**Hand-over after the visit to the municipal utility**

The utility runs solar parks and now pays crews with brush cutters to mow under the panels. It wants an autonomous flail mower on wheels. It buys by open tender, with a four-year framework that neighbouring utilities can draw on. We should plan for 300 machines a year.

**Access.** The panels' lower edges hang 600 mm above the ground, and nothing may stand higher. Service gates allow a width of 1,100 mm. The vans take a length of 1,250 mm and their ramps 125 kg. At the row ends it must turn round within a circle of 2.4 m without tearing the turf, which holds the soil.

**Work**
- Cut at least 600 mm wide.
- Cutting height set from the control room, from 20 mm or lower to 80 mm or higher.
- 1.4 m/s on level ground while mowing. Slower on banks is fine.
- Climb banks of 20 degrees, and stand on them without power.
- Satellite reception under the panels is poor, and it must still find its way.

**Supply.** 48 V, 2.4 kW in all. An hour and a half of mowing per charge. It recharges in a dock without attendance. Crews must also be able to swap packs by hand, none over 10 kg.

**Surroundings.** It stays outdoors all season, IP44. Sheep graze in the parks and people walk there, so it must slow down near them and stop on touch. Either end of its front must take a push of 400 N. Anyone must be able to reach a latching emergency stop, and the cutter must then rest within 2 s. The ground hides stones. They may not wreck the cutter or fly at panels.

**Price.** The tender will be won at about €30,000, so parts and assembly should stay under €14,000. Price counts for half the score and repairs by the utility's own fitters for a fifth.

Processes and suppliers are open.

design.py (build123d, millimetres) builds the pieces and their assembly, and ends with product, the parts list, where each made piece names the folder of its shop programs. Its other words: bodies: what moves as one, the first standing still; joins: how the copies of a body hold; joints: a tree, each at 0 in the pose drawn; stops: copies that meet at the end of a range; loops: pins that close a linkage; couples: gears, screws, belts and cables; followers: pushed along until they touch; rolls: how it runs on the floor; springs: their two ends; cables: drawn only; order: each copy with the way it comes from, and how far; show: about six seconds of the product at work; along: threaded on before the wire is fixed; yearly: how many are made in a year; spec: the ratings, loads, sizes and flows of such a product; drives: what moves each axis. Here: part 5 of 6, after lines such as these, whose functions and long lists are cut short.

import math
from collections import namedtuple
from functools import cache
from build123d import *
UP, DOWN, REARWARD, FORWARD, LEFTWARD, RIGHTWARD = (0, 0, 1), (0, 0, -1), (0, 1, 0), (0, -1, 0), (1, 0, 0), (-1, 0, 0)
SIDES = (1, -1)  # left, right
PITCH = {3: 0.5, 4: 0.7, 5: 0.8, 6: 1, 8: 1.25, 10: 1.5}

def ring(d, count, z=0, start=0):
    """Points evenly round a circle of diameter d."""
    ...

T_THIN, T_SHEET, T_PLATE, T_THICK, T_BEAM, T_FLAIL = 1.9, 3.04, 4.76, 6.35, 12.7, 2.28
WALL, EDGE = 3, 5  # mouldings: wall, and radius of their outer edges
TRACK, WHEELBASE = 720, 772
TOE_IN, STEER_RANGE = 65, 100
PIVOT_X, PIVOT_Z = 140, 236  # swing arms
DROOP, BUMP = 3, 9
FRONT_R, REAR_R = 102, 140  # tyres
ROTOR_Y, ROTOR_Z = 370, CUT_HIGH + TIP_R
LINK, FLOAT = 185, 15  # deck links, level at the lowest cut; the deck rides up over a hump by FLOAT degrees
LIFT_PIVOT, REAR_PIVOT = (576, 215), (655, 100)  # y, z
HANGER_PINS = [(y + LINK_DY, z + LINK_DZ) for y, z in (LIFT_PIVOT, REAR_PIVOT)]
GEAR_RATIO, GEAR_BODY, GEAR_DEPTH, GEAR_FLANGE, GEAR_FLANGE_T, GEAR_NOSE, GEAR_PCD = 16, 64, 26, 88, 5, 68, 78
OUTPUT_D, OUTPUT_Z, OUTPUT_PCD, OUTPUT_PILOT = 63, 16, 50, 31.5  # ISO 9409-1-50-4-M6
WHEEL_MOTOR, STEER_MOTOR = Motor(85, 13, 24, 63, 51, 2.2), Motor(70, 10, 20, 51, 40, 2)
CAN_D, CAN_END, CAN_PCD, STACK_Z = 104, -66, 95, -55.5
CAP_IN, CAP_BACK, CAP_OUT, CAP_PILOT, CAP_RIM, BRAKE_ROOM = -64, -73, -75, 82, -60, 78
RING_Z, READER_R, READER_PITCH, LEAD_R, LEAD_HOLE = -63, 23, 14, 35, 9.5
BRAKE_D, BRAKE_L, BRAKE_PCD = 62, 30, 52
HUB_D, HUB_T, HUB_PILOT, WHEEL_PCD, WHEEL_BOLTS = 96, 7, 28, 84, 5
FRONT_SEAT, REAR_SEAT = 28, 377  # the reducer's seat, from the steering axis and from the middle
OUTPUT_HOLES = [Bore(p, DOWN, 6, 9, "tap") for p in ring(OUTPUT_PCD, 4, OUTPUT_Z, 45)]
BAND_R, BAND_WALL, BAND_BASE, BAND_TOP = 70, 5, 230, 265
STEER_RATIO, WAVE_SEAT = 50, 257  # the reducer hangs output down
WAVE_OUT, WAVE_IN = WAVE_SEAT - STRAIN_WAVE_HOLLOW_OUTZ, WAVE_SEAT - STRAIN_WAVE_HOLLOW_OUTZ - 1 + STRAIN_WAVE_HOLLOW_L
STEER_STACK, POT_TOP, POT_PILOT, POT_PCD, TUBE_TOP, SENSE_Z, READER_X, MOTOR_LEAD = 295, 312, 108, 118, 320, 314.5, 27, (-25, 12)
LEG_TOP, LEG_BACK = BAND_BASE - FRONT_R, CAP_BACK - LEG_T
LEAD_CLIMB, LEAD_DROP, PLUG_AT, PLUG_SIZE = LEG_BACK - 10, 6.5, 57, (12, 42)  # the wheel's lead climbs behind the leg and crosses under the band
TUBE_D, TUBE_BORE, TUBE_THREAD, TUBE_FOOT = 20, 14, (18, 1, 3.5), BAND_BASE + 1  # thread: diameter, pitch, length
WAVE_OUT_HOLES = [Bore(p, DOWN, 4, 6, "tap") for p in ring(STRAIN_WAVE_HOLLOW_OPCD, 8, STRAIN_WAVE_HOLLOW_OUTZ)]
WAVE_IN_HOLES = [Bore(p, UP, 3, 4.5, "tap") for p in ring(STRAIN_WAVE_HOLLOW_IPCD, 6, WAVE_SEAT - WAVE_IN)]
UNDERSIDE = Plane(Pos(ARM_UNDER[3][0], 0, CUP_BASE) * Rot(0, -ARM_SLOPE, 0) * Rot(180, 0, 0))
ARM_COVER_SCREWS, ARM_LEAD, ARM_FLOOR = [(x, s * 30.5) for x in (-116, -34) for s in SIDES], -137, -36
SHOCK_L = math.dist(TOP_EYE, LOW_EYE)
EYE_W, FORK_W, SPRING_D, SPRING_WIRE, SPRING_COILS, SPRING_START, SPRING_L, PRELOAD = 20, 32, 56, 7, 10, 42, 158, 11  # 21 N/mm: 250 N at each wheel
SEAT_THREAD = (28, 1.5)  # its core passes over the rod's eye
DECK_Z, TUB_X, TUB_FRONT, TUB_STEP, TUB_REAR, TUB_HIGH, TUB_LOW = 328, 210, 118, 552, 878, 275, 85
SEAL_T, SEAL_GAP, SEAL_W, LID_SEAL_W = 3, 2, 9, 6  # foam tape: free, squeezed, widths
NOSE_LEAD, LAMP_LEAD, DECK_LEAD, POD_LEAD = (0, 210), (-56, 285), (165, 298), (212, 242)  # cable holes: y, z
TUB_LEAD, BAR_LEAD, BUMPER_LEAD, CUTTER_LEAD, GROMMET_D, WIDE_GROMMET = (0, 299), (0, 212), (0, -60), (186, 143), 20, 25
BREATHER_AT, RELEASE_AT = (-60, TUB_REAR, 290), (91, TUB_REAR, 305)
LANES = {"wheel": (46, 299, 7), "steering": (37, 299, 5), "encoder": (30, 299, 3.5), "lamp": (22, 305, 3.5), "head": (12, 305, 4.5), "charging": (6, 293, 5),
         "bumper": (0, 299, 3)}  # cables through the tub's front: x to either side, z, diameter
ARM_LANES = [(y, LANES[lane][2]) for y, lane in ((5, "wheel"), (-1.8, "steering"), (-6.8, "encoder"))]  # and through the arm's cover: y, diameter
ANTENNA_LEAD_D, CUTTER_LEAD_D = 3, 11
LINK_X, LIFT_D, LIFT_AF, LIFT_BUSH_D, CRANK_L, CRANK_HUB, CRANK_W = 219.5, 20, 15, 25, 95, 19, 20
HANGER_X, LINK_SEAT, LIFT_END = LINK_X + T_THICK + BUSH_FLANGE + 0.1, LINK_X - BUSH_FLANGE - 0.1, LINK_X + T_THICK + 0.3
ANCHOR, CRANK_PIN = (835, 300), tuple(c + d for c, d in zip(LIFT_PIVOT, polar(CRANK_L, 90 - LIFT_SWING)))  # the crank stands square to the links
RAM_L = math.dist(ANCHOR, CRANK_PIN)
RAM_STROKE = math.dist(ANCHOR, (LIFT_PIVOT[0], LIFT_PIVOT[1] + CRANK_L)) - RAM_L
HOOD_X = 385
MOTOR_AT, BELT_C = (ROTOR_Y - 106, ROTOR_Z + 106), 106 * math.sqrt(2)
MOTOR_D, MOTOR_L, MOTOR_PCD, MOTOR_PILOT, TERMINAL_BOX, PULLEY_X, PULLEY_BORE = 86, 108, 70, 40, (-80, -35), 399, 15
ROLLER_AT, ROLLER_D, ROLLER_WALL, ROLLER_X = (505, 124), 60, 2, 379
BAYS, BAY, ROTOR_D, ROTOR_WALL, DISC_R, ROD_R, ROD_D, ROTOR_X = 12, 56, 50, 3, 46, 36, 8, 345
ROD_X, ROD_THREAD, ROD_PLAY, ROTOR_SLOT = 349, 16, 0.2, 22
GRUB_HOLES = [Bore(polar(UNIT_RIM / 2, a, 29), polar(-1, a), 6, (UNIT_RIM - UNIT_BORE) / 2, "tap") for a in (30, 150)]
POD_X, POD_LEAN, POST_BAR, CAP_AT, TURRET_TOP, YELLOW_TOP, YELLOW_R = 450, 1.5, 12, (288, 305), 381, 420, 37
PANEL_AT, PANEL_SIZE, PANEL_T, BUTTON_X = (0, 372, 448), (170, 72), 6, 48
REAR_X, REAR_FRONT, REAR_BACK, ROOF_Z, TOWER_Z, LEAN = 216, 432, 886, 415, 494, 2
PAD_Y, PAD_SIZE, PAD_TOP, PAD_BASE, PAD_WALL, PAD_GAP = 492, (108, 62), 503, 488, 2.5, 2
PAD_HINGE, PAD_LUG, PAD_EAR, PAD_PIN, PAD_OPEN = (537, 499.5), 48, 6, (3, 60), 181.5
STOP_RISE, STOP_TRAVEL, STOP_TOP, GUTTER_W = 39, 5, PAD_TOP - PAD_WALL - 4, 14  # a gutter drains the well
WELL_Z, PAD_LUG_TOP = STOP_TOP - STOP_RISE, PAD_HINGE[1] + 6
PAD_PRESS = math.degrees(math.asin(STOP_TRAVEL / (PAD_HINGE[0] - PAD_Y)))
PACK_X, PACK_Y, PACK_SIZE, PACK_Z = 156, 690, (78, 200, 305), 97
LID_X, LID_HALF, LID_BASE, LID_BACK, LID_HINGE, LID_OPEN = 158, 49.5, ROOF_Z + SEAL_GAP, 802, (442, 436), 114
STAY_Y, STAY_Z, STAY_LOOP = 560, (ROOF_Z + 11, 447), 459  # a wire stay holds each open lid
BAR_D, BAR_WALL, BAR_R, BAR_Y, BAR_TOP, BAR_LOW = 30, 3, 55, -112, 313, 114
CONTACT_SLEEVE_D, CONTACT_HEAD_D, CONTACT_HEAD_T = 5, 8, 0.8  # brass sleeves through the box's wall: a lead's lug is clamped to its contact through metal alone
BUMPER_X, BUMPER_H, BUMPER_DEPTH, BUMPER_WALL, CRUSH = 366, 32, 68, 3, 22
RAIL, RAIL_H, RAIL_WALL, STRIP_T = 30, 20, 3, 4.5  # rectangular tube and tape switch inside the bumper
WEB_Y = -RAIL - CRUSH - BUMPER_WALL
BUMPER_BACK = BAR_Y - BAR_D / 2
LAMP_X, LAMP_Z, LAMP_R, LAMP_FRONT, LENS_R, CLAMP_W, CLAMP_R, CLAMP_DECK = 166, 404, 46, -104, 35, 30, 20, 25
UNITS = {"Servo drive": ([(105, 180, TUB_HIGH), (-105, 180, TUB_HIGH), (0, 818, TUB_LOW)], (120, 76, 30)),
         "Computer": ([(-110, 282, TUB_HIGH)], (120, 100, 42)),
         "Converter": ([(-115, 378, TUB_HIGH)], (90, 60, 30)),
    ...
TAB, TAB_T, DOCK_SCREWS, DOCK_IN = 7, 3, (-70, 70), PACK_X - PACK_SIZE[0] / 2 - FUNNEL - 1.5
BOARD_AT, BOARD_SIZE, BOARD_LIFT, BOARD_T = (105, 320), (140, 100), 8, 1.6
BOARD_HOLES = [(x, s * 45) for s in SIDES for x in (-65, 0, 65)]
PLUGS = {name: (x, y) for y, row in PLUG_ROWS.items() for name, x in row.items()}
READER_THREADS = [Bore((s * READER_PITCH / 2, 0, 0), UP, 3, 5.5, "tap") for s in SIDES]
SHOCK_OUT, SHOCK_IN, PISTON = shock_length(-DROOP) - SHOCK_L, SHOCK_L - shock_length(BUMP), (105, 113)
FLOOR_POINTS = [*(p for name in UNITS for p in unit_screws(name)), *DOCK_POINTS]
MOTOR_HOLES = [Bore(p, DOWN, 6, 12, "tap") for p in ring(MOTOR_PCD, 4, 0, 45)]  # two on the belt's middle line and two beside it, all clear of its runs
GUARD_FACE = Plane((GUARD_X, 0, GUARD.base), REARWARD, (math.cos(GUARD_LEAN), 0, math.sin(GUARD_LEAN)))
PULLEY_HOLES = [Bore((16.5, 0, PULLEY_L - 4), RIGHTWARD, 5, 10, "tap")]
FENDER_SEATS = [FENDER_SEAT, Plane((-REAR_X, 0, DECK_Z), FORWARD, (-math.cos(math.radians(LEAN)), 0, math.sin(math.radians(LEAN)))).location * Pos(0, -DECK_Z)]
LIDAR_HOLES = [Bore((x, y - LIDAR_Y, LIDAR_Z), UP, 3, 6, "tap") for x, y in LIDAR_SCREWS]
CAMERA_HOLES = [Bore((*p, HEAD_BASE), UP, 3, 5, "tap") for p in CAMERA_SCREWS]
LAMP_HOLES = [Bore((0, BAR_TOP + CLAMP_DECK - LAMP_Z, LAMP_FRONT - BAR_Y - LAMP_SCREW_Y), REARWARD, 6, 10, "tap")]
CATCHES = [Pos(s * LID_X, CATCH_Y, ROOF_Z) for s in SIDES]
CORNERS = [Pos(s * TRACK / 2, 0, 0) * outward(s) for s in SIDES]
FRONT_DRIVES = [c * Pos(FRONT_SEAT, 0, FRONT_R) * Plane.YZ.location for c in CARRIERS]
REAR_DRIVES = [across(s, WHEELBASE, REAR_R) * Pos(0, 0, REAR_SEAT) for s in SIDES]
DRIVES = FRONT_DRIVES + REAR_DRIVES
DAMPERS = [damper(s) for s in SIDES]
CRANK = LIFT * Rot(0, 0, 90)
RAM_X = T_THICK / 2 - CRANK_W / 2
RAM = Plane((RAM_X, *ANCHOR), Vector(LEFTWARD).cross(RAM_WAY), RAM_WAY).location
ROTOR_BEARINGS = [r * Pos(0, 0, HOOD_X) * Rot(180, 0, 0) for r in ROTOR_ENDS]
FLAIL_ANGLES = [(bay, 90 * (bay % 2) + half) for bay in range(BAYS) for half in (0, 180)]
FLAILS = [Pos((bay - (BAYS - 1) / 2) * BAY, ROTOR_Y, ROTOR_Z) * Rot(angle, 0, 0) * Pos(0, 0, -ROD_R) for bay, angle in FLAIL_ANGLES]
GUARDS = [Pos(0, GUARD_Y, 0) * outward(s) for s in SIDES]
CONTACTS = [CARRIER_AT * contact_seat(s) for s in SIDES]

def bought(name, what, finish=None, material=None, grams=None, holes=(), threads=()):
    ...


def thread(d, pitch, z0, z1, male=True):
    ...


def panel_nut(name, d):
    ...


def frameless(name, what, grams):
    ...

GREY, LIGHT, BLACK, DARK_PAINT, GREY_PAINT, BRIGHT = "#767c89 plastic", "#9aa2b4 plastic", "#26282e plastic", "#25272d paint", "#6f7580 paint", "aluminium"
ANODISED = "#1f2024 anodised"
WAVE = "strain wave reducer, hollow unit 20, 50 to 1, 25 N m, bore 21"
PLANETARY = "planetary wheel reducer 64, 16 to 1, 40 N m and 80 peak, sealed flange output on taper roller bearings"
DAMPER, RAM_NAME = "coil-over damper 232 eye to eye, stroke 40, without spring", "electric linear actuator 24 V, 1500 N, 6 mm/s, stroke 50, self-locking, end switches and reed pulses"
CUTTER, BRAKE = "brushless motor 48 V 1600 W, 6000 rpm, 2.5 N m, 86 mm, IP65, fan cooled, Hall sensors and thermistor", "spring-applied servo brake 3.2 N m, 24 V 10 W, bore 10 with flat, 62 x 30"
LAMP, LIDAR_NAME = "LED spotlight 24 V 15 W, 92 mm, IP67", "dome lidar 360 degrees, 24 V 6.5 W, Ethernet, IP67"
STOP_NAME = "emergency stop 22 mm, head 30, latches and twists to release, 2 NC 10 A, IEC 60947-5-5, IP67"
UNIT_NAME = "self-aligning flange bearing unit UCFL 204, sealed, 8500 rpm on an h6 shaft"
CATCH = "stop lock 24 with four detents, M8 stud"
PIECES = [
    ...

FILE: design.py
    *(bought(name, f"slit membrane grommet for a {hole} mm hole in a {panel:.0f} mm panel, pierced for its cables", "black rubber", "rubber EPDM")
      for name, hole, panel in (("Motor grommet", GROMMET_D, T_SHEET), ("Antenna grommet", GROMMET_D, T_PLATE), ("Arm grommet", WIDE_GROMMET, T_THIN))),
    bought("Cable entry", "split cable entry for plugged leads, for a 110 x 26 slot, IP54", "black rubber", "rubber EPDM"),
    bought("Rail grommet", "rubber sleeve grommet for a 3 mm cable in an 8 mm hole, 6 long", "black rubber", "silicone"),
    bought("Lead seal", "rubber seal for a 7 mm cable in a 9.5 mm bore", "black rubber", "silicone"),
    bought("Breather", "pressure vent M12 x 1 with membrane, IP67", BLACK, "PA6", threads=[thread(12, 1, 0, -10)]), panel_nut("Breather nut", 12),
    bought("Steering seal", "ORING 125x2.5", "black rubber", "rubber NBR"),  # greased, and squeezed by an eighth
    bought("Wheel plug", "hybrid motor plug and socket, 3 power and 8 signal poles, 48 V 25 A, IP67, 12 x 42", BLACK, "PA6", 20),
    *(bought(name, f"self-adhesive EPDM foam tape {SEAL_T} x {width}, closed cell", "black rubber", "foam")
      for name, width in (("Front seal", SEAL_W), ("Rear seal", SEAL_W), ("Lid seal", LID_SEAL_W))),
    bought("Catch base", CATCH, BLACK, "zinc", 18, threads=[thread(8, PITCH[8], 0, -16)]), bought("Catch knob", CATCH, BLACK, "zinc", 32),
    bought("Pod washer", "countersunk finishing washer M5, 15 x 3.2", BRIGHT, "aluminium"),
    bought("Wheel sleeve", "knurled compression limiter for M5, 7.5 x 4", "zinc steel", "steel"),
    bought("Contact sleeve", f"headed brass compression limiter for M3, {CONTACT_SLEEVE_D} x {WALL}, head {CONTACT_HEAD_D} x {CONTACT_HEAD_T}", "brass", "brass"),
    bought("Motor wave spring", "wave spring washer for a 28 mm bore, 2 free, 40 N at 0.5", "blackened steel", "spring steel", 1),
    bought("Bearing housing", UNIT_NAME, DARK_PAINT, "cast iron", 290), bought("Rotor bearing outer ring", UNIT_NAME, "steel", "bearing steel 100Cr6", 90),
    bought("Rotor bearing inner ring", UNIT_NAME, "steel", "bearing steel 100Cr6", 70, GRUB_HOLES),
    *(bought(name, f"flanged polymer bush {size}", BLACK, "acetal (POM)") for name, size in (("Pivot bush", "12 x 14 x 15"), ("Link bush", "14 x 16 x 7"), ("Hanger bush", "10 x 12 x 5"))),
    *(bought(name, "large washer M8, ISO 7093", "zinc steel", "steel") for name in ("Lift washer", "Link washer", "Catch washer")),
    bought("Lid pin", "grooved pin 4 x 40, ISO 8740", "steel", "stainless steel 303"), bought("Pad pin", "knurled hinge pin 3 x 60", "steel", "stainless steel 303"),
    *(bought(name, f"spring pin {size}, ISO 8752", "blackened steel", "spring steel") for name, size in (("Crank pin", "6 x 36"), ("Clamp pin", "4 x 30"))),
    *(bought(f"{name} bearing {part} ring", f"sealed ball bearing {size}-2RS C3", "steel", "bearing steel 100Cr6")
      for name, size in (("Motor", 6902), ("Roller", 6001)) for part in ("inner", "outer")),
    bought("Damper body", DAMPER, "#8f99b3 paint", "aluminium", 300),
    bought("Damper rod", DAMPER, "steel", "steel", 150, threads=[thread(*SEAT_THREAD, SPRING_START + SPRING_L - 8, SPRING_START + SPRING_L + 8)]),
    bought("Steering reducer housing", WAVE, "grey steel", "alloy steel", 938),
    bought("Steering reducer output", WAVE, "bright steel", "bearing steel", 276, WAVE_OUT_HOLES),
    bought("Steering reducer input", WAVE, "bright steel", "alloy steel", 120, WAVE_IN_HOLES),
    frameless("Steering", "frameless torque motor 70 x 10, bore 40, 0.75 N m, 48 V, Hall sensors", (89, 106, 72)),
    frameless("Wheel", "frameless torque motor 85 x 13, bore 51, 1.4 N m, 48 V, Hall sensors", (164, 172, 120)),
    bought("Steering encoder head", "read head of an absolute magnetic encoder, 18 bit", BLACK, "PA6", 6, READER_THREADS),
    bought("Steering encoder ring", "magnetic encoder ring 41, bore 20, absolute", "steel", "steel", 40),
    bought("Wheel encoder head", "read head of an incremental magnetic encoder", BLACK, "PA6", 6, READER_THREADS),
    bought("Wheel encoder ring", "magnetic encoder ring 32, bore 18", "steel", "steel", 22),
    bought("Wheel reducer housing", PLANETARY, "grey steel", "alloy steel", 780),
    bought("Wheel reducer output", PLANETARY, "bright steel", "alloy steel", 330, OUTPUT_HOLES),
    bought("Wheel reducer input", PLANETARY, "bright steel", "alloy steel", 70),
    bought("Brake body", BRAKE, "zinc steel", "steel", 420), bought("Brake disc", BRAKE, "blackened steel", "steel hub with linings", 45),
    bought("Actuator housing", RAM_NAME, BRIGHT, "aluminium", 750), bought("Actuator rod", RAM_NAME, "steel", "stainless steel 304", 130),
    bought("Cutter motor", CUTTER, "black paint", "aluminium and steel", 2700, MOTOR_HOLES), bought("Cutter motor shaft", CUTTER, "steel", "steel", 260),
    *(bought(name, f"timing pulley HTD 5M, 30 teeth, 15 mm belt, bore 15, {kind}", BRIGHT, "aluminium", 95, [PULLEY_HOLES[0]._replace(depth=9)])
      for name, kind in (("Pulley", "flanged"), ("Rotor pulley", "without flanges"))),
    bought("Belt", "timing belt HTD 5M, 15 wide, endless, 450 long", "black rubber", "rubber CR", 28),
    bought("Antenna", "RTK satellite antenna, helix, M12 stud", BLACK, "PC", 35, threads=[thread(12, 1, 0, -12)]), panel_nut("Antenna nut", 12),
    bought("Button", "push button 22 mm, 24 V, IP67, with panel nut thread", LIGHT, "PC", 25, threads=[thread(22, 1, 0, -22)]), panel_nut("Button nut", 22),
    bought("Release button", "hold-to-run push button 22 mm, 24 V, two changeover contacts 3 A, IP67, with panel nut thread", "yellow plastic", "PC", 25, threads=[thread(22, 1, 0, -22)]),
    panel_nut("Release button nut", 22),
    bought("Stop switch", STOP_NAME, BLACK, "PA6", 45, threads=[thread(22, 1, 0, -22)]), bought("Stop plunger", STOP_NAME, "red plastic", "PA6", 6), panel_nut("Stop switch nut", 22),
    bought("Camera", "stereo camera, 80 mm baseline, 24 V 3 W, Ethernet, IP67", ANODISED, "aluminium", 110, CAMERA_HOLES),
    bought("Lidar", LIDAR_NAME, GREY_PAINT, "aluminium", 235, LIDAR_HOLES), bought("Lidar dome", LIDAR_NAME, "#0d2a30 plastic", "PC", 30),
    bought("Lidar spacer", "aluminium spacer M3 x 25", BRIGHT, "aluminium"),
    bought("Bumper switch", "tape switch strip 712 mm, 24 V, with 8k2 end resistor", "yellow plastic", "PVC", 40),
    bought("Lamp", LAMP, "#a3aabb paint", "aluminium", 280, LAMP_HOLES), bought("Lamp reflector", LAMP, "chrome", "PC", 15),
    bought("Lamp seal", LAMP, "black rubber", "rubber EPDM", 6), bought("Lamp lens", LAMP, "clear", "PC", 17),
    bought("Servo drive", "two-axis servo drive 48 V, 15 A and 30 A peak an axis, CAN, safe torque off, brake outputs, keyed plugs", ANODISED, "aluminium", 380),
    bought("Computer", "navigation computer 24 V 25 W with RTK receiver, inertial unit and radio", BRIGHT, "aluminium", 650),
    bought("Converter", "DC converter 48 V to 24 V, 240 W", BRIGHT, "aluminium", 300),
    bought("Rotor drive", "brushless motor drive 48 V, 50 A and 100 A peak, CAN, 24 V logic supply, wired stop input, brake chopper and resistor", ANODISED, "aluminium", 560),
    bought("Contactor", "DC contactor 100 A with precharge, coil 24 V 4 W", BLACK, "PA6", 220),
    bought("Fuse", "fuse 80 A 58 V in its holder", BLACK, "PA6", 60),
    bought("Pack switch", "battery ORing switch 60 V 60 A: back-to-back MOSFETs with an ideal-diode controller, soft start and a 60 A fuse", ANODISED, "aluminium", 90),
    bought("Fuse block", "fuse block 58 V with two bus bars and a minus bar: 10 and 25 A, and 60 and three of 30 A", BLACK, "PA6", 260),
    bought("Charge diode", "ideal diode module 60 V 30 A", ANODISED, "aluminium", 50),
    bought("Battery dock", "keyed battery dock with a funnel and blind-mate contacts, 48 V 60 A", BLACK, "PA6-GF30", 230),
    bought("Battery", "swappable lithium battery 48 V 24 Ah, keyed to its dock, with protection board, thermistor and on-off button", "#3a3d45 plastic", "PC-ABS", 8200),
    bought("Standoff", "hexagon standoff M3 x 8, male and female", "brass", "brass", threads=[thread(3, 0.5, 0, -5), thread(3, 0.5, BOARD_LIFT, 2, False)])]
PIECE_LIST = {name: entry for piece in PIECES for name, entry in piece.items()}
for name in ("Grommet", "Nose grommet", "Motor grommet", "Antenna grommet", "Arm grommet", "Cable entry", "Steering seal"):  # thin lips fold through their holes; the O-ring stretches
    PIECE_LIST[name]["flexible"] = True
PIECE_LIST["Cable tube"]["threads"] = [thread(*TUBE_THREAD[:2], TUBE_FOOT, TUBE_FOOT + TUBE_THREAD[2])]
PIECE_LIST["Steering band"]["threads"] = [thread(*TUBE_THREAD[:2], BAND_BASE, WAVE_OUT - 2, False)]
PIECE_LIST["Flail rod"]["threads"] = [thread(ROD_D, PITCH[ROD_D], s * ROD_X, s * (ROD_X - ROD_THREAD)) for s in SIDES]
PIECE_LIST["Spring seat"]["threads"] = [thread(*SEAT_THREAD, -6, 4, False)]


# ---- what moves with what

def copies(k, *sets):
    """The k-th set of each piece; a pair gives a name and how many copies make a set."""
    counted = [(s, 1) if isinstance(s, str) else s for s in sets]
    return [f"{name}-{k * count + n + 1}" for name, count in counted for n in range(count)]


def one(name, k=0):
    return f"{name}-{k + 1}"


def point(place, *local):
    return list((place * Pos(*local)).position)


def way(place, local=UP):
    """A direction of that place, in the machine's axes."""
    return list((place * Pos(local)).position - place.position)


HANDS, WHEEL_NAMES = ("left", "right"), ("front left", "front right", "rear left", "rear right")
ARM_COPIES, POD_COPIES, FENDER_COPIES = ([f"{hand.title()} {piece}-1" for hand in HANDS] for piece in ("arm", "pod", "fender"))
RIMS, TYRES = ([one(f"{axle} {piece}", k) for axle in ("Front", "Rear") for k in (0, 1)] for piece in ("rim", "tyre"))
DRIVE_CASE = ("Motor housing", "End cap", "Wheel stator", "Wheel windings", ("Motor bearing outer ring", 2), "Wheel encoder head", ("Wheel encoder screw", 2), "Wheel reducer housing",
              ("Wheel reducer screw", 6), "Motor wave spring", "Lead seal", ("End cap screw", 3), "Brake body", ("Brake screw", 3))

BODIES = {
    "frame": ["Tub floor-1"],
    "lift shaft": copies(0, "Lift shaft", ("Lift washer", 2), ("Lift screw", 2), ("Lift dog", 2), ("Lift cam", 2), ("Cam screw", 2), "Crank", "Crank pin"),
    "actuator": copies(0, "Actuator housing", "Actuator pin", "Actuator nut"),
    "actuator rod": ["Actuator rod-1", *copies(1, "Actuator pin", "Actuator nut")],
    "deck": [*POD_COPIES, *copies(0, "Hood", ("End plate", 2), ("Hanger", 2), "Flap", "Flap strip", ("Flap screw", 5), ("Flap nut", 5), ("Bearing housing", 2), ("Bearing housing screw", 4),
                                  ("Bearing housing nut", 4), ("Rotor bearing outer ring", 2), ("Hanger bush", 4), "Air duct", "Cutter motor",
                                  ("Cutter motor screw", 4), "Belt", "Belt guard", ("Belt guard screw", 2),
                                  ("Roller stub", 2), ("Roller bearing inner ring", 2), ("Roller screw", 2),
                                  ("Skid", 2), ("Skid screw", 8), ("Guard", 2), ("Guard screw", 6), ("Front pod post", 2), ("Rear pod post", 2), ("Post screw", 4), ("Pod screw", 4), ("Pod washer", 2),
                                  ("Antenna cap", 2), ("Antenna cap screw", 4), ("Antenna", 2), ("Antenna nut", 2))],
    "rotor": copies(0, "Rotor tube", ("Rotor disc", BAYS + 1), "Drive journal", "Idle journal", ("Flail rod", 4), ("Rod nut", 8), ("Rotor bearing inner ring", 2),
                    ("Bearing set screw", 4), "Rotor pulley", "Pulley screw"),
    "cutter motor": ["Cutter motor shaft-1", "Pulley-1", "Pulley screw-2"],
    "roller": copies(0, "Roller tube", ("Roller plug", 2), ("Roller bearing outer ring", 2)),
    "stop pad": ["Stop pad-1"], "stop plunger": ["Stop plunger-1"],
    **{f"flail {k + 1}": [one("Flail", k)] for k in range(len(FLAILS))}}
JOINTS, STOPS, LOOPS, COUPLES, SPRINGS, MOTORS = [], [], [], [], [], []


def joint(name, kind, on, moves, at, axis, **more):
    JOINTS.append({"name": name, "type": kind, "on": on, "moves": moves, "at": list(at), "axis": list(axis), **more})


def stop(name, at, *between):
    STOPS.append({"joint": name, "at": at, "between": list(between)})


for k, (s, hand) in enumerate(zip(SIDES, HANDS)):
    arm, leg, body, rod, link = (f"{hand} {part}" for part in ("arm", "leg", "damper", "damper rod", "rear link"))
    BODIES[arm] = [ARM_COPIES[k], *copies(k, "Arm cover", ("Arm cover screw", 4), ("Pivot bush", 2), "Low eye pin", "Steering housing", ("Steering housing screw", 6), ("Steering stop", 2),
                                          "Steering reducer housing", ("Steering reducer screw", 12), "Steering stator", "Steering windings", "Encoder plate", ("Encoder plate screw", 3),
                                          "Steering encoder head", ("Steering encoder screw", 2), "Cup lid", "Steering seal", "Arm grommet")]
    BODIES[leg] = copies(k, "Steering reducer output", "Steering encoder ring", "Steering band", "Centring ring", ("Band screw", 8), "Cable tube", "Clasp", ("Clasp screw", 2), "Wheel leg",
                         ("Leg screw", 2), "Leg cover", ("Leg cover screw", 4), "Wheel plug", "Cable guard", ("Cable guard screw", 2), ("Front drive screw", 6), *DRIVE_CASE)
    BODIES[f"{hand} steering rotor"] = copies(k, "Steering reducer input", "Rotor sleeve", ("Sleeve screw", 6), "Steering rotor")
    BODIES[body], BODIES[rod], BODIES[link] = copies(k, "Damper body"), copies(k, "Damper rod", "Spring seat"), [one("Rear link", k), *copies(2 * k + 1, "Link bush", "Hanger pin", "Hanger nut")]
    BODIES[f"{hand} lift arm"] = [one("Lift arm", k), *copies(2 * k, "Link bush", "Hanger pin", "Hanger nut")]
    BODIES[f"{hand} lid"], BODIES[f"{hand} catch"], BODIES[f"{hand} battery"] = [one("Battery lid", k), one("Stay screw", 2 * k + 1)], copies(k, "Catch knob"), copies(k, "Battery")

    joint(f"{hand} suspension", "hinge", "frame", arm, (s * PIVOT_X, 0, PIVOT_Z), (0, -s, 0), range=[-DROOP, BUMP])
    joint(f"{hand} top eye", "hinge", "frame", body, point(DAMPERS[k], 0, 0, 0), REARWARD)
    joint(f"{hand} damper stroke", "slide", body, rod, point(DAMPERS[k], 0, 0, PISTON[0]), way(DAMPERS[k]))
    LOOPS.append({"between": [rod, arm], "at": point(DAMPERS[k], 0, 0, SHOCK_L), "axis": list(REARWARD)})
    SPRINGS.append({"copy": one("Spring", k), "from": [body, point(DAMPERS[k], 0, 0, SPRING_START)], "to": [rod, point(DAMPERS[k], 0, 0, SPRING_START + SPRING_L)]})
    for end in (-DROOP, BUMP):
        stop(f"{hand} suspension", end, *copies(k, "Damper rod", "Damper body"))

    joint(f"{hand} steering", "hinge", arm, leg, (s * TRACK / 2, 0, WAVE_OUT), UP, range=[s * TOE_IN - STEER_RANGE, s * TOE_IN + STEER_RANGE])
    joint(f"{hand} steering motor", "hinge", arm, f"{hand} steering rotor", (s * TRACK / 2, 0, WAVE_SEAT), UP)
    COUPLES.append({"follows": f"{hand} steering motor", "drive": f"{hand} steering", "ratio": -STEER_RATIO, "between": copies(k, "Steering reducer input", "Steering reducer output"), "unit": True})
    MOTORS.append({"joint": f"{hand} steering", "by": copies(k, "Steering stator", "Steering rotor"), "rated": 25, "peak": 56, "speed": 180})

    joint(f"{hand} link", "hinge", "frame", link, (s * LINK_X, *REAR_PIVOT), LEFTWARD)
    LOOPS.append({"between": [link, "deck"], "at": [s * HANGER_X, *HANGER_PINS[1]], "axis": list(LEFTWARD)})
    joint(f"{hand} lid", "hinge", "frame", f"{hand} lid", (s * LID_X, *LID_HINGE), LEFTWARD, range=[0, LID_OPEN], holds_by="hand", after={f"{hand} catch": 90})
    joint(f"{hand} catch", "hinge", "frame", f"{hand} catch", point(CATCHES[k], 0, 0, 3), UP, holds_by=copies(k, "Catch knob", "Catch base"))
    for end in (0, LID_OPEN):  # the stay comes taut just before the open lid meets its lug
        stop(f"{hand} lid", end, one("Battery lid", k), "Rear cover-1")
    joint(f"{hand} battery", "slide", "frame", f"{hand} battery", (s * PACK_X, PACK_Y, PACK_Z), UP, range=[0, ROOF_Z - PACK_Z + 5], comes_out=True, holds_by="hand",
          after={f"{hand} catch": 90, f"{hand} lid": LID_OPEN})
    stop(f"{hand} battery", 0, *copies(k, "Battery", "Battery dock"))

for k, (name, place) in enumerate(zip(WHEEL_NAMES, DRIVES)):
    on, axis = f"{HANDS[k]} leg" if k < 2 else "frame", way(place, (0, 0, SIDES[k % 2]))
    BODIES[f"{name} wheel"] = [RIMS[k], TYRES[k], *copies(k, "Wheel reducer output", "Wheel hub", ("Hub screw", 4), ("Wheel sleeve", WHEEL_BOLTS), ("Wheel screw", WHEEL_BOLTS))]
    BODIES[f"{name} rotor"] = copies(k, "Motor shaft", "Wheel rotor", ("Motor bearing inner ring", 2), "Wheel encoder ring", "Wheel reducer input", "Brake disc")
    joint(f"{name} wheel", "hinge", on, f"{name} wheel", point(place, 0, 0, OUTPUT_Z / 2), axis)
    joint(f"{name} motor", "hinge", on, f"{name} rotor", point(place, 0, 0, STACK_Z), axis)
    COUPLES.append({"follows": f"{name} motor", "drive": f"{name} wheel", "ratio": GEAR_RATIO, "between": copies(k, "Wheel reducer input", "Wheel reducer output"), "unit": True})
    MOTORS.append({"joint": f"{name} wheel", "by": copies(k, "Wheel stator", "Wheel rotor"), "rated": 20, "peak": 55, "speed": 900, "brake": True})

joint("lift shaft", "hinge", "frame", "lift shaft", (0, *LIFT_PIVOT), LEFTWARD)
joint("deck float", "hinge", "lift shaft", "left lift arm", (LINK_X, *LIFT_PIVOT), LEFTWARD, range=[2 - FLOAT, 0])
joint("right lift arm", "hinge", "lift shaft", "right lift arm", (-LINK_X, *LIFT_PIVOT), LEFTWARD)
joint("deck hinge", "hinge", "left lift arm", "deck", (HANGER_X, *HANGER_PINS[0]), LEFTWARD)
LOOPS.append({"between": ["right lift arm", "deck"], "at": [-HANGER_X, *HANGER_PINS[0]], "axis": list(LEFTWARD)})
FOLLOWERS = [{"joint": "deck float", "between": ["Lift arm-1", "Lift cam-1"], "toward": 1}]  # the deck's weight keeps the arms' tails against the cams
joint("actuator foot", "hinge", "frame", "actuator", (RAM_X, *ANCHOR), LEFTWARD)
joint("deck lift", "slide", "actuator", "actuator rod", point(RAM, 0, 0, RAM_L / 2), way(RAM), range=[0, RAM_STROKE])
LOOPS.append({"between": ["actuator rod", "lift shaft"], "at": [RAM_X, *CRANK_PIN], "axis": list(LEFTWARD)})
for end in (0, RAM_STROKE):
    stop("deck lift", end, "Actuator rod-1", "Actuator housing-1")
MOTORS.append({"joint": "deck lift", "by": ["Actuator housing-1", "Actuator rod-1"], "rated": 1500, "peak": 2000, "speed": 6, "brake": True})

joint("rotor", "hinge", "deck", "rotor", (0, ROTOR_Y, ROTOR_Z), LEFTWARD)
joint("cutter motor", "hinge", "deck", "cutter motor", (HOOD_X, *MOTOR_AT), LEFTWARD)
COUPLES.append({"follows": "cutter motor", "drive": "rotor", "between": ["Pulley-1", "Rotor pulley-1"], "belt": "Belt-1"})
MOTORS.append({"joint": "rotor", "by": ["Cutter motor-1", "Cutter motor shaft-1"], "rated": 2.5, "peak": 6, "speed": 36000})
for k, place in enumerate(FLAILS):
    joint(f"flail {k + 1}", "hinge", "rotor", f"flail {k + 1}", place.position, LEFTWARD, slack=True)
joint("roller", "hinge", "deck", "roller", (0, *ROLLER_AT), LEFTWARD)
joint("stop button", "slide", "frame", "stop plunger", (0, PAD_Y, WELL_Z), DOWN, range=[0, STOP_TRAVEL], holds_by=["Stop plunger-1", "Stop switch-1"])
for end in (0, STOP_TRAVEL):
    stop("stop button", end, "Stop plunger-1", "Stop switch-1")
joint("stop pad", "hinge", "frame", "stop pad", (0, *PAD_HINGE), LEFTWARD, range=[-PAD_OPEN, PAD_PRESS])
stop("stop pad", -PAD_OPEN, "Stop pad-1", "Rear cover-1")
FOLLOWERS.append({"joint": "stop pad", "between": ["Stop pad-1", "Stop plunger-1"], "toward": 1})  # its weight keeps it on the stop's head


# ---- joins within a body

def joined(how, host, *others):
    return [[other, host, how] for other in others]


JOINS = [
    *joined("weld", "Tub floor-1", "Tub side-1", "Tub side-2", "Nose back-1", "Actuator anchor-1", "Top plate-1"),
    *joined("weld", "Top plate-1", "Tub side-1", "Tub side-2", "Nose-1", "Nose plate-1", "Actuator anchor-1"),
    *(join for k in (0, 1) for join in joined("weld", one("Nose gusset", k), "Top plate-1", "Nose-1", "Tub floor-1")),
    *joined("weld", "Nose-1", "Nose plate-1", "Nose back-1", *copies(0, ("Arm ear", 4))),
    *joined("press", "Top plate-1", *copies(0, ("Clinch nut", 3))),
    *joined("press", "Tub floor-1", *copies(0, ("Floor nut", len(FLOOR_POINTS)))),
    *joined("weld", "Hood-1", *copies(0, ("End plate", 2), ("Hanger", 2))),
    *joined("weld", "Rotor tube-1", *copies(0, ("Rotor disc", BAYS + 1), "Drive journal", "Idle journal")),
    *joined("press", "Crank pin-1", "Lift shaft-1", "Crank-1"),
    *joined("glue", "Roller tube-1", "Roller plug-1", "Roller plug-2"),
    *joined("weld", "Bull bar-1", "Inner tube-1", "Inner tube-2", "Bumper rail-1"),
    *joined("weld", "Bar beam-1", "Inner tube-1", "Inner tube-2"),
    *joined("glue", "Bumper-1", "Bumper switch-1", "Bumper rail-1"), ["Rail grommet-1", "Bumper rail-1", "press"],
    *joined("glue", "Bumper-1", "Bumper cap-1", "Bumper cap-2"),
    *joined("glue", "Top plate-1", "Front seal-1", "Rear seal-1"), *joined("glue", "Rear cover-1", "Lid seal-1", "Lid seal-2"),
    ["Window-1", "Head shell-1", "glue"], ["Panel-1", "Front cover-1", "glue"], ["Pad pin-1", "Rear cover-1", "press"], ["Air duct-1", "Cutter motor-1", "glue"]]
for k in range(2):
    JOINS += [
        *joined("press", ARM_COPIES[k], *copies(k, ("Pivot bush", 2), "Cup lid")),
        *joined("press", one("Steering housing", k), *copies(k, ("Steering stop", 2))),
        [*copies(k, "Steering stator", "Steering housing"), "glue"], [*copies(k, "Steering rotor", "Rotor sleeve"), "glue"],
        [*copies(k, "Steering encoder ring", "Cable tube"), "glue"],
        [*copies(k, "Lift bush", "Tub side"), "press"], *joined("press", one("Hanger", k), *copies(k, ("Hanger bush", 2))),
        [one("Link bush", 2 * k), one("Lift arm", k), "press"], [one("Link bush", 2 * k + 1), one("Rear link", k), "press"],
        [*copies(k, "Roller bearing outer ring", "Roller plug"), "press"], [*copies(k, "Roller bearing inner ring", "Roller stub"), "press"],
        [one("Fender window", k), FENDER_COPIES[k], "glue"], [one("Lid pin", k), "Rear cover-1", "press"],
        [*copies(k, "Clamp pin", "Lamp clamp"), "press"]]
for k in range(4):
    JOINS += [
        [*copies(k, "Wheel stator", "Motor housing"), "glue"], [*copies(k, "Wheel rotor", "Motor shaft"), "glue"], [TYRES[k], RIMS[k], "glue"],
        *joined("press", one("Motor shaft", k), *copies(k, ("Motor bearing inner ring", 2))), [*copies(k, "Wheel encoder ring", "Motor shaft"), "glue"],
        [one("Motor bearing outer ring", 2 * k), one("Motor housing", k), "press"], [*copies(k, "Lead seal", "End cap"), "press"],
        *joined("press", RIMS[k], *copies(k, ("Wheel sleeve", WHEEL_BOLTS)))]


# ---- order of assembly

def put(names, source=None, travel=40):
    """One step; source is the way it comes from, or a list of moves from its place outward."""
    step = {"put": [names] if isinstance(names, str) else names}
    if isinstance(source, list) and not isinstance(source[0], (int, float)):
        return {**step, "path": [list(move) for move in source]}
    return {**step, "from": list(source), "travel": travel} if source else step


def group(name, steps, source, travel=40):
    return [{"group": name, "steps": steps}, put(f"@{name}", source, travel)]


def bearing(name, k):
    return copies(k, f"{name} bearing inner ring", f"{name} bearing outer ring")


def wheel_drive(k):
    out, back = way(DRIVES[k]), way(DRIVES[k], DOWN)
    return [
        put(one("Motor housing", k)), put(copies(k, "Wheel stator", "Wheel windings"), back), put(bearing("Motor", 2 * k), back, 45),
        *group(f"rotor {k + 1}", [put(one("Motor shaft", k)), put(one("Wheel rotor", k), back, 55), put(one("Wheel encoder ring", k), back)], back, 65),
        *group(f"cap {k + 1}", [put(one("End cap", k)), put(one("Lead seal", k), back, 15), put(one("Motor wave spring", k), out, 15), put(bearing("Motor", 2 * k + 1), out, 15),
                                put(one("Wheel encoder head", k), out, 15),
                                put(copies(k, ("Wheel encoder screw", 2)), back, 20)], back),
        put(copies(k, ("End cap screw", 3)), back, 20), put(copies(k, "Brake body", "Brake disc"), back, 20), put(copies(k, ("Brake screw", 3)), back),
        put(copies(k, "Wheel reducer housing", "Wheel reducer output", "Wheel reducer input"), out), put(copies(k, ("Wheel reducer screw", 6)), out, 30),
        put(one("Wheel hub", k), out, 15), put(copies(k, ("Hub screw", 4)), out, 20)]


def wheel(k):
    out = way(DRIVES[k])
    return [*group(f"wheel {k + 1}", [put(RIMS[k]), put(copies(k, ("Wheel sleeve", WHEEL_BOLTS)), out, 40), put(TYRES[k], out, 110)], out, 110), put(copies(k, ("Wheel screw", WHEEL_BOLTS)), out, 45)]


def rear_axle(k):
    place, back = REAR_DRIVES[k], way(REAR_DRIVES[k], DOWN)
    steps = [*wheel_drive(k + 2), put(one("Axle tube", k), back),
             *(put(name, [way(place, (0, 0, -28)), way(place, p)]) for name, p in zip(copies(k, ("Rear drive screw", 6)), ring(40, 6)))]
    return [*group(f"axle {k + 1}", steps, way(place)), put(copies(k, ("Axle screw", 6)), [way(place, (0, 0, -160)), (0, 0, 260)]), *wheel(k + 2)]


def corner(k):
    out, back = way(DRIVES[k]), way(DRIVES[k], DOWN)
    under = way(CORNERS[k] * UNDERSIDE.location)
    reducer = [put(copies(k, "Steering reducer housing", "Steering reducer output", "Steering reducer input")), put(one("Rotor sleeve", k), UP, 15),
               put(copies(k, ("Sleeve screw", 6)), UP, 25), put(one("Steering rotor", k), UP, 20)]
    encoder = [put(one("Encoder plate", k)), put(one("Steering encoder head", k), UP, 10), put(copies(k, ("Steering encoder screw", 2)), DOWN, 10)]
    steering = [put(one("Steering housing", k)), put(one("Steering seal", k), DOWN, 15), put(copies(k, ("Steering stop", 2)), DOWN, 15), *group(f"reducer {k + 1}", reducer, DOWN, 75),
                put(copies(k, ("Steering reducer screw", 12)), DOWN, 30),
                put(copies(k, "Steering stator", "Steering windings"), UP, 30), *group(f"encoder {k + 1}", encoder, UP, 10), put(copies(k, ("Encoder plate screw", 3)), UP, 15)]
    leg = [put(one("Steering band", k)), put(one("Wheel leg", k), DOWN, 10), put(copies(k, ("Leg screw", 2)), UP, 55), put(one("Centring ring", k), UP, 35)]
    return [
        put(ARM_COPIES[k]), put(one("Pivot bush", 2 * k), REARWARD, 20), put(one("Pivot bush", 2 * k + 1), FORWARD, 20),
        *group(f"steering {k + 1}", steering, DOWN, 120), put(copies(k, ("Steering housing screw", 6)), DOWN, 50),
        *group(f"leg {k + 1}", leg, DOWN, 60), put(copies(k, ("Band screw", 8)), DOWN, 20),
        *group(f"tube {k + 1}", [put(one("Cable tube", k)), put(one("Steering encoder ring", k), UP, 10)], UP, 120),
        put(one("Clasp", k), out, 15), put(copies(k, ("Clasp screw", 2)), out, 20), put(one("Cable guard", k), DOWN, 15), put(copies(k, ("Cable guard screw", 2)), DOWN, 15),
        *group(f"drive {k + 1}", wheel_drive(k), out, 60), put(copies(k, ("Front drive screw", 6)), back, 45), put(one("Wheel plug", k), back, 20),
        put(one("Leg cover", k), back, 30), put(copies(k, ("Leg cover screw", 4)), back, 30),
        *group(f"arm cover {k + 1}", [put(one("Arm cover", k)), put(one("Arm grommet", k), under, 15)], [way(CORNERS[k] * UNDERSIDE.location, p) for p in ((0, 0, 10), (-40, 0, 0))]),
        put(copies(k, ("Arm cover screw", 4)), under, 12),
        put(one("Cup lid", k), UP, 10), *wheel(k)]


def suspension(k):
    s, along = SIDES[k], way(DAMPERS[k])
    coil_over = [put(copies(k, "Damper body", "Damper rod")), put(one("Spring", k), along, 210), put(one("Spring seat", k), along, 55)]
    return [*group(f"corner {k + 1}", corner(k), (s, 0, 0), 100), put(one("Arm pin", k), FORWARD, 100), put(one("Arm pin nut", k), REARWARD, 20),
            *group(f"coil-over {k + 1}", coil_over, way(DAMPERS[k], (-s, 0, 0)), 100),
            put(one("Top eye pin", k), FORWARD, 50), put(one("Top eye nut", k), REARWARD, 15), put(one("Low eye pin", k), REARWARD, 46)]


def each_side(steps):
    """The steps that a function gives for the left side and for the right."""
    return [step for k, s in enumerate(SIDES) for step in steps(k, (s, 0, 0), (-s, 0, 0))]


FRAME_STEPS = [
    put("Tub floor-1"), put(copies(0, ("Floor nut", len(FLOOR_POINTS))), DOWN, 10), put("Actuator anchor-1", UP, 100), put("Nose back-1", FORWARD), put("Nose-1", FORWARD),
    put("Nose plate-1", FORWARD),
    *each_side(lambda k, out, inward: [put(one("Tub side", k), out), put(copies(k, ("Arm ear", 2)), out), put(one("Nose gusset", k), UP, 90)]),
    *group("top plate", [put("Top plate-1"), put(copies(0, ("Clinch nut", 3)), DOWN, 10)], UP),
    *each_side(lambda k, out, inward: [put(copies(k, "Grommet", "Nose grommet", "Antenna grommet"), out, 15), put(one("Lift bush", k), out, 20)]),
    put(["Grommet-3", "Motor grommet-1"], DOWN, 15), put(["Breather-1", "Release button-1"], REARWARD, 45),
    put("Breather nut-1", [(0, -50, 0), (0, 0, 70)]), put("Release button nut-1", [(0, -60, 0), (-20, 0, 0), (0, 0, 60)]),
    put("Shock bracket-1", UP), put("Bridge screw-1", UP, 55), *(put(one("Bracket screw", k), [(0, 0, 27), (0, -30, 0)]) for k in (0, 1)), *rear_axle(0), *rear_axle(1)]


def bushed_link(name, k, n, out, inward):
    return group(f"{name.lower()} {k + 1}", [put(one(name, k)), put(one("Link bush", 2 * k + n), inward, 15)], out, 35)


ELECTRIC_STEPS = [
    *each_side(lambda k, out, inward: [
        put(one("Link screw", k), [(inward[0] * 50, 0, 0), (0, 0, 260)]), put(one("Link stud", k), out, 35), *bushed_link("Rear link", k, 1, out, inward),
        *(put(name, out, 35) for name in copies(k, "Link washer", "Link nut")), put(one("Battery dock", k), [(0, 0, 90), (inward[0] * 110, 0, 0), (0, 0, 170)])]),
    put("Servo drive-3", [(0, 0, 60), (0, -60, 0), (0, 0, 200)]),
    put([*copies(0, ("Servo drive", 2), "Computer", "Converter", "Rotor drive", ("Pack switch", 2), "Contactor", "Fuse", "Fuse block", "Charge diode", ("Standoff", len(BOARD_HOLES)))], UP, 260),
    put(copies(0, ("Floor screw", len(FLOOR_POINTS))), UP, 260), put("Safety board-1", UP, 60), put(copies(0, ("Board screw", len(BOARD_HOLES))), UP, 60),
    put("Crank-1", UP, 160), put("Lift shaft-1", LEFTWARD, 460), put("Crank pin-1", way(CRANK, LEFTWARD), 40),
    put(["Actuator housing-1", "Actuator rod-1"], UP, 120), put(copies(0, ("Actuator pin", 2)), LEFTWARD, 35), put(copies(0, ("Actuator nut", 2)), RIGHTWARD, 12),
    *each_side(lambda k, out, inward: [
        put(one("Lift dog", k), out, 35), *bushed_link("Lift arm", k, 0, out, inward),
        *(put(name, out, 35) for name in copies(k, "Lift washer", "Lift screw", "Lift cam", "Cam screw"))])]
FRONT_COVER_STEPS = [put("Front cover-1"), put("Panel-1", UP), put(copies(0, ("Button", 2)), UP, 45), put(copies(0, ("Button nut", 2)), DOWN, 130)]
REAR_COVER_STEPS = [
    put("Rear cover-1"), put(["Stop switch-1", "Stop plunger-1"], UP, 75), put("Stop switch nut-1", DOWN, 150), put("Stop pad-1", UP, 20), put("Pad pin-1", LEFTWARD, 70),
    *each_side(lambda k, out, inward: [
        put(one("Lid seal", k), UP), put(one("Stay screw", 2 * k), UP, 15),
        *group(f"lid {k + 1}", [put(one("Battery lid", k)), put(one("Stay screw", 2 * k + 1), DOWN, 45)], UP), put(one("Lid pin", k), out, 110),
        put(copies(k, "Catch base", "Catch knob"), UP, 25), put(one("Catch washer", k), DOWN, 90), put(one("Catch nut", k), DOWN, 90),
        *group(f"fender {k + 1}", [put(FENDER_COPIES[k]), put(one("Fender window", k), way(FENDER_SEATS[k]), 10)], way(FENDER_SEATS[k])),
        put(copies(k, ("Fender screw", 2)), way(FENDER_SEATS[k], DOWN), 20)])]
SHELL_STEPS = [put("Head shell-1"), put("Window-1", FORWARD, 10), put("Lidar guard-1", UP, 10), put(copies(0, ("Lidar guard screw", 3)), UP, 15)]
HEAD_STEPS = [
    put("Head floor-1"), put(["Grommet-4", "Grommet-5"], UP, 15), put("Camera-1", UP), put(copies(0, ("Lidar spacer", 4)), UP), put(["Lidar-1", "Lidar dome-1"], UP),
    put(copies(0, ("Camera screw", 2), ("Lidar screw", 4)), DOWN),
    *group("head shell", SHELL_STEPS, UP, 120), put(copies(0, ("Head screw", 4)), DOWN, 20), put("Pedestal-1", DOWN), put(copies(0, ("Head floor screw", 4)), DOWN, 80)]
CONTACT_STEPS = [put("Contact box-1"), *each_side(lambda k, out, inward: [
    put(one("Charging contact", k), way(CONTACTS[k]), 15), *(put(copies(k, (name, 2)), way(CONTACTS[k], DOWN), 15) for name in ("Contact sleeve", "Contact screw"))])]
CARRIER_STEPS = [put("Bar carrier-1"), *group("contact box", CONTACT_STEPS, FORWARD), put(copies(0, ("Contact box screw", 2)), REARWARD, 25)]
BAR_STEPS = [
    put("Bull bar-1"), *each_side(lambda k, out, inward: [put(one("Inner tube", k), [(inward[0] * 95, 0, 0), (0, 30, -30)])]),
    put("Bar beam-1", FORWARD, 50), put("Bumper rail-1", FORWARD), put("Rail grommet-1", REARWARD, 25),
    *group("bumper", [put("Bumper-1"), put("Bumper switch-1", LEFTWARD, 2 * BUMPER_X)], FORWARD), *each_side(lambda k, out, inward: [put(one("Bumper cap", k), out, 30)]),
    *group("carrier", CARRIER_STEPS, FORWARD, 80), put(copies(0, ("Wing screw", 2), ("Upright screw", 2)), FORWARD),
    *each_side(lambda k, out, inward: [
        *group(f"lamp {k + 1}", [put(copies(k, "Lamp", "Lamp reflector", "Lamp seal", "Lamp lens")), put(one("Lamp bracket", k), DOWN), put(one("Lamp screw", k), DOWN, 25)], REARWARD, 60),
        put(one("Lamp clamp", k), FORWARD), put(one("Clamp pin", k), out), put(one("Clamp screw", k), REARWARD, 30), put(one("Clamp nut", k), FORWARD, 15)])]
ROTOR_STEPS = [
    put("Rotor tube-1"), *(put(one("Rotor disc", k), LEFTWARD, 2 * ROTOR_X + 10 - k * BAY) for k in range(BAYS + 1)), put("Drive journal-1", LEFTWARD), put("Idle journal-1", RIGHTWARD),
    *(step for n in range(4) for step in (
        put([one("Flail", k) for k, (bay, angle) in enumerate(FLAIL_ANGLES) if angle == 90 * n], way(Rot(90 * n, 0, 0), DOWN), 30), put(one("Flail rod", n), LEFTWARD, 2 * ROD_X + 10),
        put(one("Rod nut", 2 * n), LEFTWARD), put(one("Rod nut", 2 * n + 1), RIGHTWARD))),
    *each_side(lambda k, out, inward: [put([one("Bearing housing", k), *bearing("Rotor", k)], out, 85),
                                       *(put(name, way(ROTOR_BEARINGS[k], -Vector(h.along)), 20) for name, h in zip(copies(k, ("Bearing set screw", 2)), GRUB_HOLES))])]
ROLLER_STEPS = [put("Roller tube-1"), *each_side(lambda k, out, inward: [put(one("Roller plug", k), out, 25), put(bearing("Roller", k), out, 20), put(one("Roller stub", k), out, 20)])]
DECK_STEPS = [
    put("Hood-1"), put(copies(0, ("Hanger", 2)), UP, 120), *each_side(lambda k, out, inward: [put(one("End plate", k), out), put(copies(k, ("Hanger bush", 2)), inward, 15)]),
    put("Flap-1", FORWARD), put("Flap strip-1", FORWARD), put(copies(0, ("Flap screw", 5)), FORWARD, 20), put(copies(0, ("Flap nut", 5)), REARWARD, 15),
    *each_side(lambda k, out, inward: [put(copies(k, "Front pod post", "Rear pod post"), out), put(one("Post screw", 2 * k), inward, 20),
                                       put(one("Post screw", 2 * k + 1), [(inward[0] * 20, 0, 0), (0, 0, -170)])]),
    *group("flail rotor", ROTOR_STEPS, DOWN, 160), put(copies(0, ("Bearing housing nut", 4)), DOWN, 110),
    *each_side(lambda k, out, inward: [put(copies(k, ("Bearing housing screw", 2)), out, 35), put(one("Skid", k), out), put(copies(k, ("Skid screw", 4)), out, 15)]),
    put(["Cutter motor-1", "Cutter motor shaft-1"], [(-43, 0, 0), (0, 0, 120)]), put("Air duct-1", [(-14, 0, 0), (0, 0, 120)]),
    put(copies(0, ("Cutter motor screw", 4)), LEFTWARD, 20), put(["Pulley-1", "Rotor pulley-1"], LEFTWARD),
    {"put": ["Belt-1"], "in_place": "wound"},  # looped round the flanged pulley and slid on to the plain one with the motor slid in, which is then drawn out and tightened
    put(copies(0, ("Pulley screw", 2)), REARWARD, 20),
    put("Belt guard-1", LEFTWARD), put(copies(0, ("Belt guard screw", 2)), LEFTWARD, 55),
    *group("roller", ROLLER_STEPS, DOWN, 60),
    *each_side(lambda k, out, inward: [put(one("Roller screw", k), out, 20), put(one("Guard", k), out, 90),
                                       put(copies(k, ("Guard screw", 3)), way(GUARDS[k] * GUARD_FACE.location), 15)])]

# Corners, head, bar and deck come with their leads and plugs, which are laid in through the nose and the open tub. The covers come last.
ORDER = [
    *FRAME_STEPS, *ELECTRIC_STEPS,
    *suspension(0), *suspension(1), *group("head", HEAD_STEPS, UP), *each_side(lambda k, out, inward: [put(copies(k, ("Pedestal screw", 2)), [(0, 0, 10), (out[0] * 40, 0, 0), (0, 0, 150)])]),
    *group("bull bar", BAR_STEPS, FORWARD, 100), put(copies(0, ("Bar screw", 4)), FORWARD),
    put("Cable entry-1", REARWARD, 15), put("Nose cover-1", DOWN), put(copies(0, ("Nose cover screw", 4)), DOWN, 20),
    *group("deck", DECK_STEPS, DOWN, 340),
    *each_side(lambda k, out, inward: [
        put(one("Hanger nut", 2 * k), [(0, -245, 0), (0, 0, -280)]), put(one("Hanger nut", 2 * k + 1), [(inward[0] * 15, 0, 0), (0, 50.5, 0), (0, 0, -220)]),
        put(copies(k, ("Hanger pin", 2)), out, 25)]),
    put(["Front seal-1", "Rear seal-1"], UP, 30), *group("front cover", FRONT_COVER_STEPS, [(0, 0, 10), (0, 15, 0), (0, 0, 60)]), put(copies(0, ("Front cover screw", 4)), UP, 20),
    put(copies(0, ("Battery", 2)), UP, 240), *group("rear cover", REAR_COVER_STEPS, UP, 120), put(copies(0, ("Rear cover screw", 4)), DOWN, 20),
    *each_side(lambda k, out, inward: [
        *group(f"pod {k + 1}", [put(POD_COPIES[k]), put(one("Antenna", k), UP, 20), put(one("Antenna nut", k), DOWN, 20), put(one("Antenna cap", k), UP),
                                put(copies(k, ("Antenna cap screw", 2)), DOWN, 20)],
               [(0, 0, 99), (out[0] * 90, 0, 0), (0, 0, 130)]),
        put(one("Pod washer", k), out, 10), put(copies(k, ("Pod screw", 2)), out, 20)])]


# ---- cables

def cable(d, *corners, colour="black"):
    """Straight runs between corners (body, x, y, z), bent at three diameters; a corner without a body hangs free."""
    points = [Vector(corner[1:]) for corner in corners]
    runs = [(b - a).normalized() for a, b in zip(points, points[1:])]
    through = [(corners[0][0], points[0], runs[0])]
    for (body, *_), here, before, after in zip(corners[1:], points[1:], runs, runs[1:]):
        lead = 3.05 * d * math.tan(math.radians(before.get_angle(after)) / 2)
        through += [(body, here - before * lead, before), (body, here + after * lead, after)] if body and lead > 0.3 else [(body, here, after)] * bool(body)
    through.append((corners[-1][0], points[-1], runs[-1]))
    return {"d": d, "finish": f"{colour} rubber", "through": [[body, list(p), list(run)] for body, p, run in through]}


def via(body, *points, side=1):
    return [(body, side * x, y, z) for x, y, z in points]


def terminal(name, along, height, k=0):
    """Down on to a unit's terminal strip from this height."""
    (x, y, z), size = UNITS[name][0][k], UNITS[name][1]
    return via("frame", (x + along, y, height), (x + along, y, z + size[2] + 6))


def plug(name, height):
    x, y = (a + b for a, b in zip(BOARD_AT, PLUGS[name]))
    return via("frame", (x, y, height), (x, y, TUB_HIGH + BOARD_LIFT + BOARD_T))


def tunnel(lane, side, end=235):
    """From the nose through the cable entry into the tub."""
    x, z, _ = LANES[lane]
    return via("frame", (x, 70, z), (x, end, z), side=side)


def bay(name, x, z, k=0, start=470):
    """Rearward along a lane over the lift shaft, and straight down on to a unit in the battery bay."""
    return [*via("frame", (x, start, z)), *terminal(name, x - UNITS[name][0][k][0], z, k)]


def bridge(d, start, end, height, colour="black"):
    """From one unit's terminal to another's; each is a name, a place along its strip, and the copy."""
    (name, along, *k), (other, there, *n) = start, end
    return cable(d, *terminal(name, along, height, *k)[::-1], *terminal(other, there, height, *n), colour=colour)


def arm_run(k, n, rise, along, height):
    """Down the arm's channel, through its cover, under its pivot and through the nose, to the servo drive on that side."""
    s, lane, y = SIDES[k], ("wheel", "steering", "encoder")[n], -ARM_LANES[n][0]
    x, under = LANES[lane][0], CORNERS[k] * UNDERSIDE.location
    return [*((f"{HANDS[k]} arm", *point(under, along_arm, -y, depth)) for along_arm, depth in ((ARM_LEAD, -36), (ARM_LEAD, 37))),
            *via("frame", (136, s * y, 182), (114, s * y, NOSE_LEAD[1]), (x, s * y, NOSE_LEAD[1]), side=s), *tunnel(lane, s, rise), *via("frame", (x, rise, height), side=s),
            *terminal("Servo drive", s * along, height, k)]


CABLES = []
for k, (s, hand) in enumerate(zip(SIDES, HANDS)):
    axis, arm, tip, cross = TRACK / 2, f"{hand} arm", STACK_Z - (WHEEL_MOTOR.length - WHEEL_MOTOR.stack) / 2, LEG_TOP - LEAD_DROP
    lead = [(f"{hand} leg", *point(FRONT_DRIVES[k], 0, *p)) for p in ((LEAD_R, tip), (LEAD_R, LEAD_CLIMB), (PLUG_AT, LEAD_CLIMB), (PLUG_AT + PLUG_SIZE[1], LEAD_CLIMB),
                                                                      (cross, LEAD_CLIMB), (cross, 3 - FRONT_SEAT), (cross + 28, 3 - FRONT_SEAT))]
    CABLES += [
        # Wheel leads: 3 x 1.5 mm2 and a serial encoder line. The front ones also hold the brake's pair, and are torsion cable, free to twist from the band to the arm's cover.
        cable(7, *lead[:3]),
        cable(7, *lead[3:], *via(arm, (axis + 3.3, 0, 327.4), (axis - 44, -5 * s, 327.4), side=s), *arm_run(k, 0, 145, -10, 345)),
        cable(3, *((f"{hand} leg", *point(FRONT_DRIVES[k], 5.2, y, LEAD_CLIMB + 2)) for y in (BRAKE_D / 2 - 0.5, PLUG_AT))),  # brake
        cable(5, (arm, *point(CORNERS[k], *MOTOR_LEAD, POT_TOP - 2)), (arm, *point(CORNERS[k], *MOTOR_LEAD, 326)), (arm, *point(CORNERS[k], -50, 4, 326)),
              *arm_run(k, 1, 152, -32, 335)),  # steering motor: 3 x 0.75 mm2, Halls
        cable(3.5, *((arm, *point(CORNERS[k], *p)) for p in ((READER_X, 11, 317), (READER_X, 30, 320), (-24, 30, 322), (-66, 11, 316))), *arm_run(k, 2, 162, -44, 328)),  # steering encoder
        cable(7, *via("frame", (REAR_SEAT + tip, WHEELBASE, REAR_R + LEAD_R), (256, WHEELBASE, REAR_R + LEAD_R), (228, WHEELBASE - 2, 158), (180, 818, 158), side=s),
              *terminal("Servo drive", s * 46, 158, 2)),  # rear wheel
        cable(3, *via("frame", (REAR_SEAT + CAP_OUT - BRAKE_L, WHEELBASE, 150), (228, WHEELBASE, 150), (180, 818, 150), side=s), *terminal("Servo drive", s * 53, 150, 2)),  # its brake
        cable(9, *terminal("Servo drive", s * 45, 362, k)[::-1], *via("frame", (64, 345, 362), side=s), *bay("Fuse block", s * 64, 314, start=400)),  # supply, 2 x 4 mm2
        cable(4, *terminal("Servo drive", s * 18, 338 + 36 * k, k)[::-1], *plug(f"{hand} drive", 338 + 36 * k)),  # brakes, safe torque off, CAN
        cable(3.5, *via("frame", (LAMP_X, LAMP_LEAD[0], LAMP_Z - 33), (LAMP_X, *LAMP_LEAD), (LANES["lamp"][0], *LAMP_LEAD), side=s), *tunnel("lamp", s, 232 + 26 * k),
              *plug(f"{hand} lamp", 305)),
        cable(ANTENNA_LEAD_D, *via("deck", (*CAP_AT, TURRET_TOP - 12), (*CAP_AT, 345), (270, 235, 338), (270, 203.5, 290), (270, 203.5, 245), (234, 203.5, 245), side=s),
              *via(None, (234, 203.5, 205), (224, DECK_LEAD[0], 205), side=s), *via("frame", (224, *DECK_LEAD), (174, *DECK_LEAD), (174, 240, 346), side=s),
              *terminal("Computer", s * 10 - 35, 346)),  # antenna
        cable(3, *via("frame", (BUTTON_X, PANEL_AT[1], PANEL_AT[2] + PANEL_T - 36), (BUTTON_X, PANEL_AT[1], 384), side=s), *plug(("home button", "start button")[k], 384)),
        cable(1.5, *via("frame", (LID_X, STAY_Y - 4, STAY_Z[0] + 1), (LID_X, STAY_LOOP, STAY_Z[0] + 1), side=s),
              *via(f"{hand} lid", (LID_X, STAY_LOOP, STAY_Z[1] - 1), (LID_X, STAY_Y - 4, STAY_Z[1] - 1), side=s)),  # the lid's stay, a coated wire rope that lies in a loop under it
        cable(7, *via("frame", (DOCK_IN, 607, 100), (91, 607, 100), (91, 607, 150), side=s), *terminal("Pack switch", -s * 14, 150, k), colour="red"),  # pack plus, 10 mm2
        bridge(7, ("Pack switch", s * 17, k), ("Fuse", (-7, -17)[k]), (190, 165)[k], "red"),
        cable(7, *via("frame", (DOCK_IN, 706, 100), (91, 706, 100), (91, 706, 172), side=s), *terminal("Fuse block", s * 21, 172))]  # pack minus
CABLES += [
    bridge(8, ("Fuse", 16), ("Contactor", -10), 176, "red"), bridge(8, ("Contactor", 10), ("Fuse block", 45), 182, "red"),  # 16 mm2
    bridge(5, ("Fuse", 5), ("Fuse block", -30), 148, "red"),
    bridge(7, ("Fuse block", -10), ("Rotor drive", -10), 160, "red"), bridge(7, ("Fuse block", -1), ("Rotor drive", -1), 160),
    bridge(9, ("Fuse block", 10), ("Servo drive", 10, 2), 190),
    cable(CUTTER_LEAD_D, *via("deck", (HOOD_X + TERMINAL_BOX[0], *POD_LEAD), (232, *POD_LEAD)), *via(None, (95, POD_LEAD[0], 234), (95, CUTTER_LEAD[1], 234)),
          *via("frame", (*CUTTER_LEAD, 234), (*CUTTER_LEAD, 312), (188, 430, 312), (105, 520, 312), (105, 735, 316)), *terminal("Rotor drive", 52, 200)),  # cutter motor: 3 x 6 mm2, Halls
    cable(6, *terminal("Converter", -30, 340)[::-1], *bay("Fuse block", -54, 296, start=440)),  # 2 x 1.5 mm2
    cable(4, *terminal("Converter", 26, 324)[::-1], *plug("supply", 324)),
    bridge(4, ("Converter", -2), ("Computer", -7), 340),
    cable(3, *plug("CAN", 338)[::-1], *via("frame", (55, 292, 338)), *terminal("Computer", 47, 338)),
    cable(4, *plug("rear drive", 300)[::-1], *bay("Servo drive", 30, 300, 2)), cable(4, *plug("rotor drive", 300)[::-1], *bay("Rotor drive", 39, 300)),
    cable(3, *plug("contactor", 300)[::-1], *via("frame", (74, 470, 300), (74, 600, 300)), *terminal("Contactor", 0, 240)),
    cable(4, *plug("actuator", 300)[::-1], *via("frame", (83, 470, 300), (83, 600, 300)), ("frame", 83, 700, 262), ("actuator", *point(RAM, 38, 0, 133)), ("actuator", *point(RAM, 38, 0, 102))),
    cable(4, *plug("release", 300)[::-1], *via("frame", (162, 385, 300), (RELEASE_AT[0], 470, 300), (RELEASE_AT[0], TUB_REAR - 36, RELEASE_AT[2]))),
    cable(5, *via("frame", (0, PAD_Y, WELL_Z - 47), (0, PAD_Y, 385), (86, 470, 365), (86, 470, 314)), *plug("stop", 314)),
    cable(4.5, *via("frame", (42, -71, 416), (42, -37, 416), (42, -37, 305)), *tunnel("head", 1, 200), *via("frame", (-15, 262, 356)), *terminal("Computer", 35, 356)),  # camera
    cable(4.5, *via("frame", (-32.5, -37, 440), (-47, -37, 440), (-44, -37, 305)), *tunnel("head", -1, 200), *via("frame", (-30, 250, 356)), *terminal("Computer", 20, 356)),  # lidar
    cable(3, *via("frame", (BUMPER_X - 10, BUMPER_BACK + WEB_Y - 2, BAR_LOW), (BUMPER_X + 4, BUMPER_BACK + WEB_Y - 2, BAR_LOW), (BUMPER_X + 16, BUMPER_BACK - RAIL / 2, BAR_LOW),
                  (0, BUMPER_BACK - RAIL / 2, BAR_LOW), (*BUMPER_LEAD, BAR_LOW), (*BUMPER_LEAD, 200)), *tunnel("bumper", 1, 245), *plug("bumper", 299)),
    cable(5, *via("frame", (39, -154, 228), (5, -120, BAR_LEAD[1]), (5, -70, BAR_LEAD[1])), *tunnel("charging", 1, 462), *via("frame", (6, 462, 330)),
          *terminal("Charge diode", 8, 330), colour="red"),  # 4 mm2
    cable(5, *terminal("Charge diode", -8, 330)[::-1], *bay("Fuse block", -46, 330, start=560), colour="red"),
    cable(5, *via("frame", (-39, -154, 228), (-5, -120, BAR_LEAD[1]), (-5, -70, BAR_LEAD[1])), *tunnel("charging", -1, 410), *bay("Fuse block", -39, 293))]
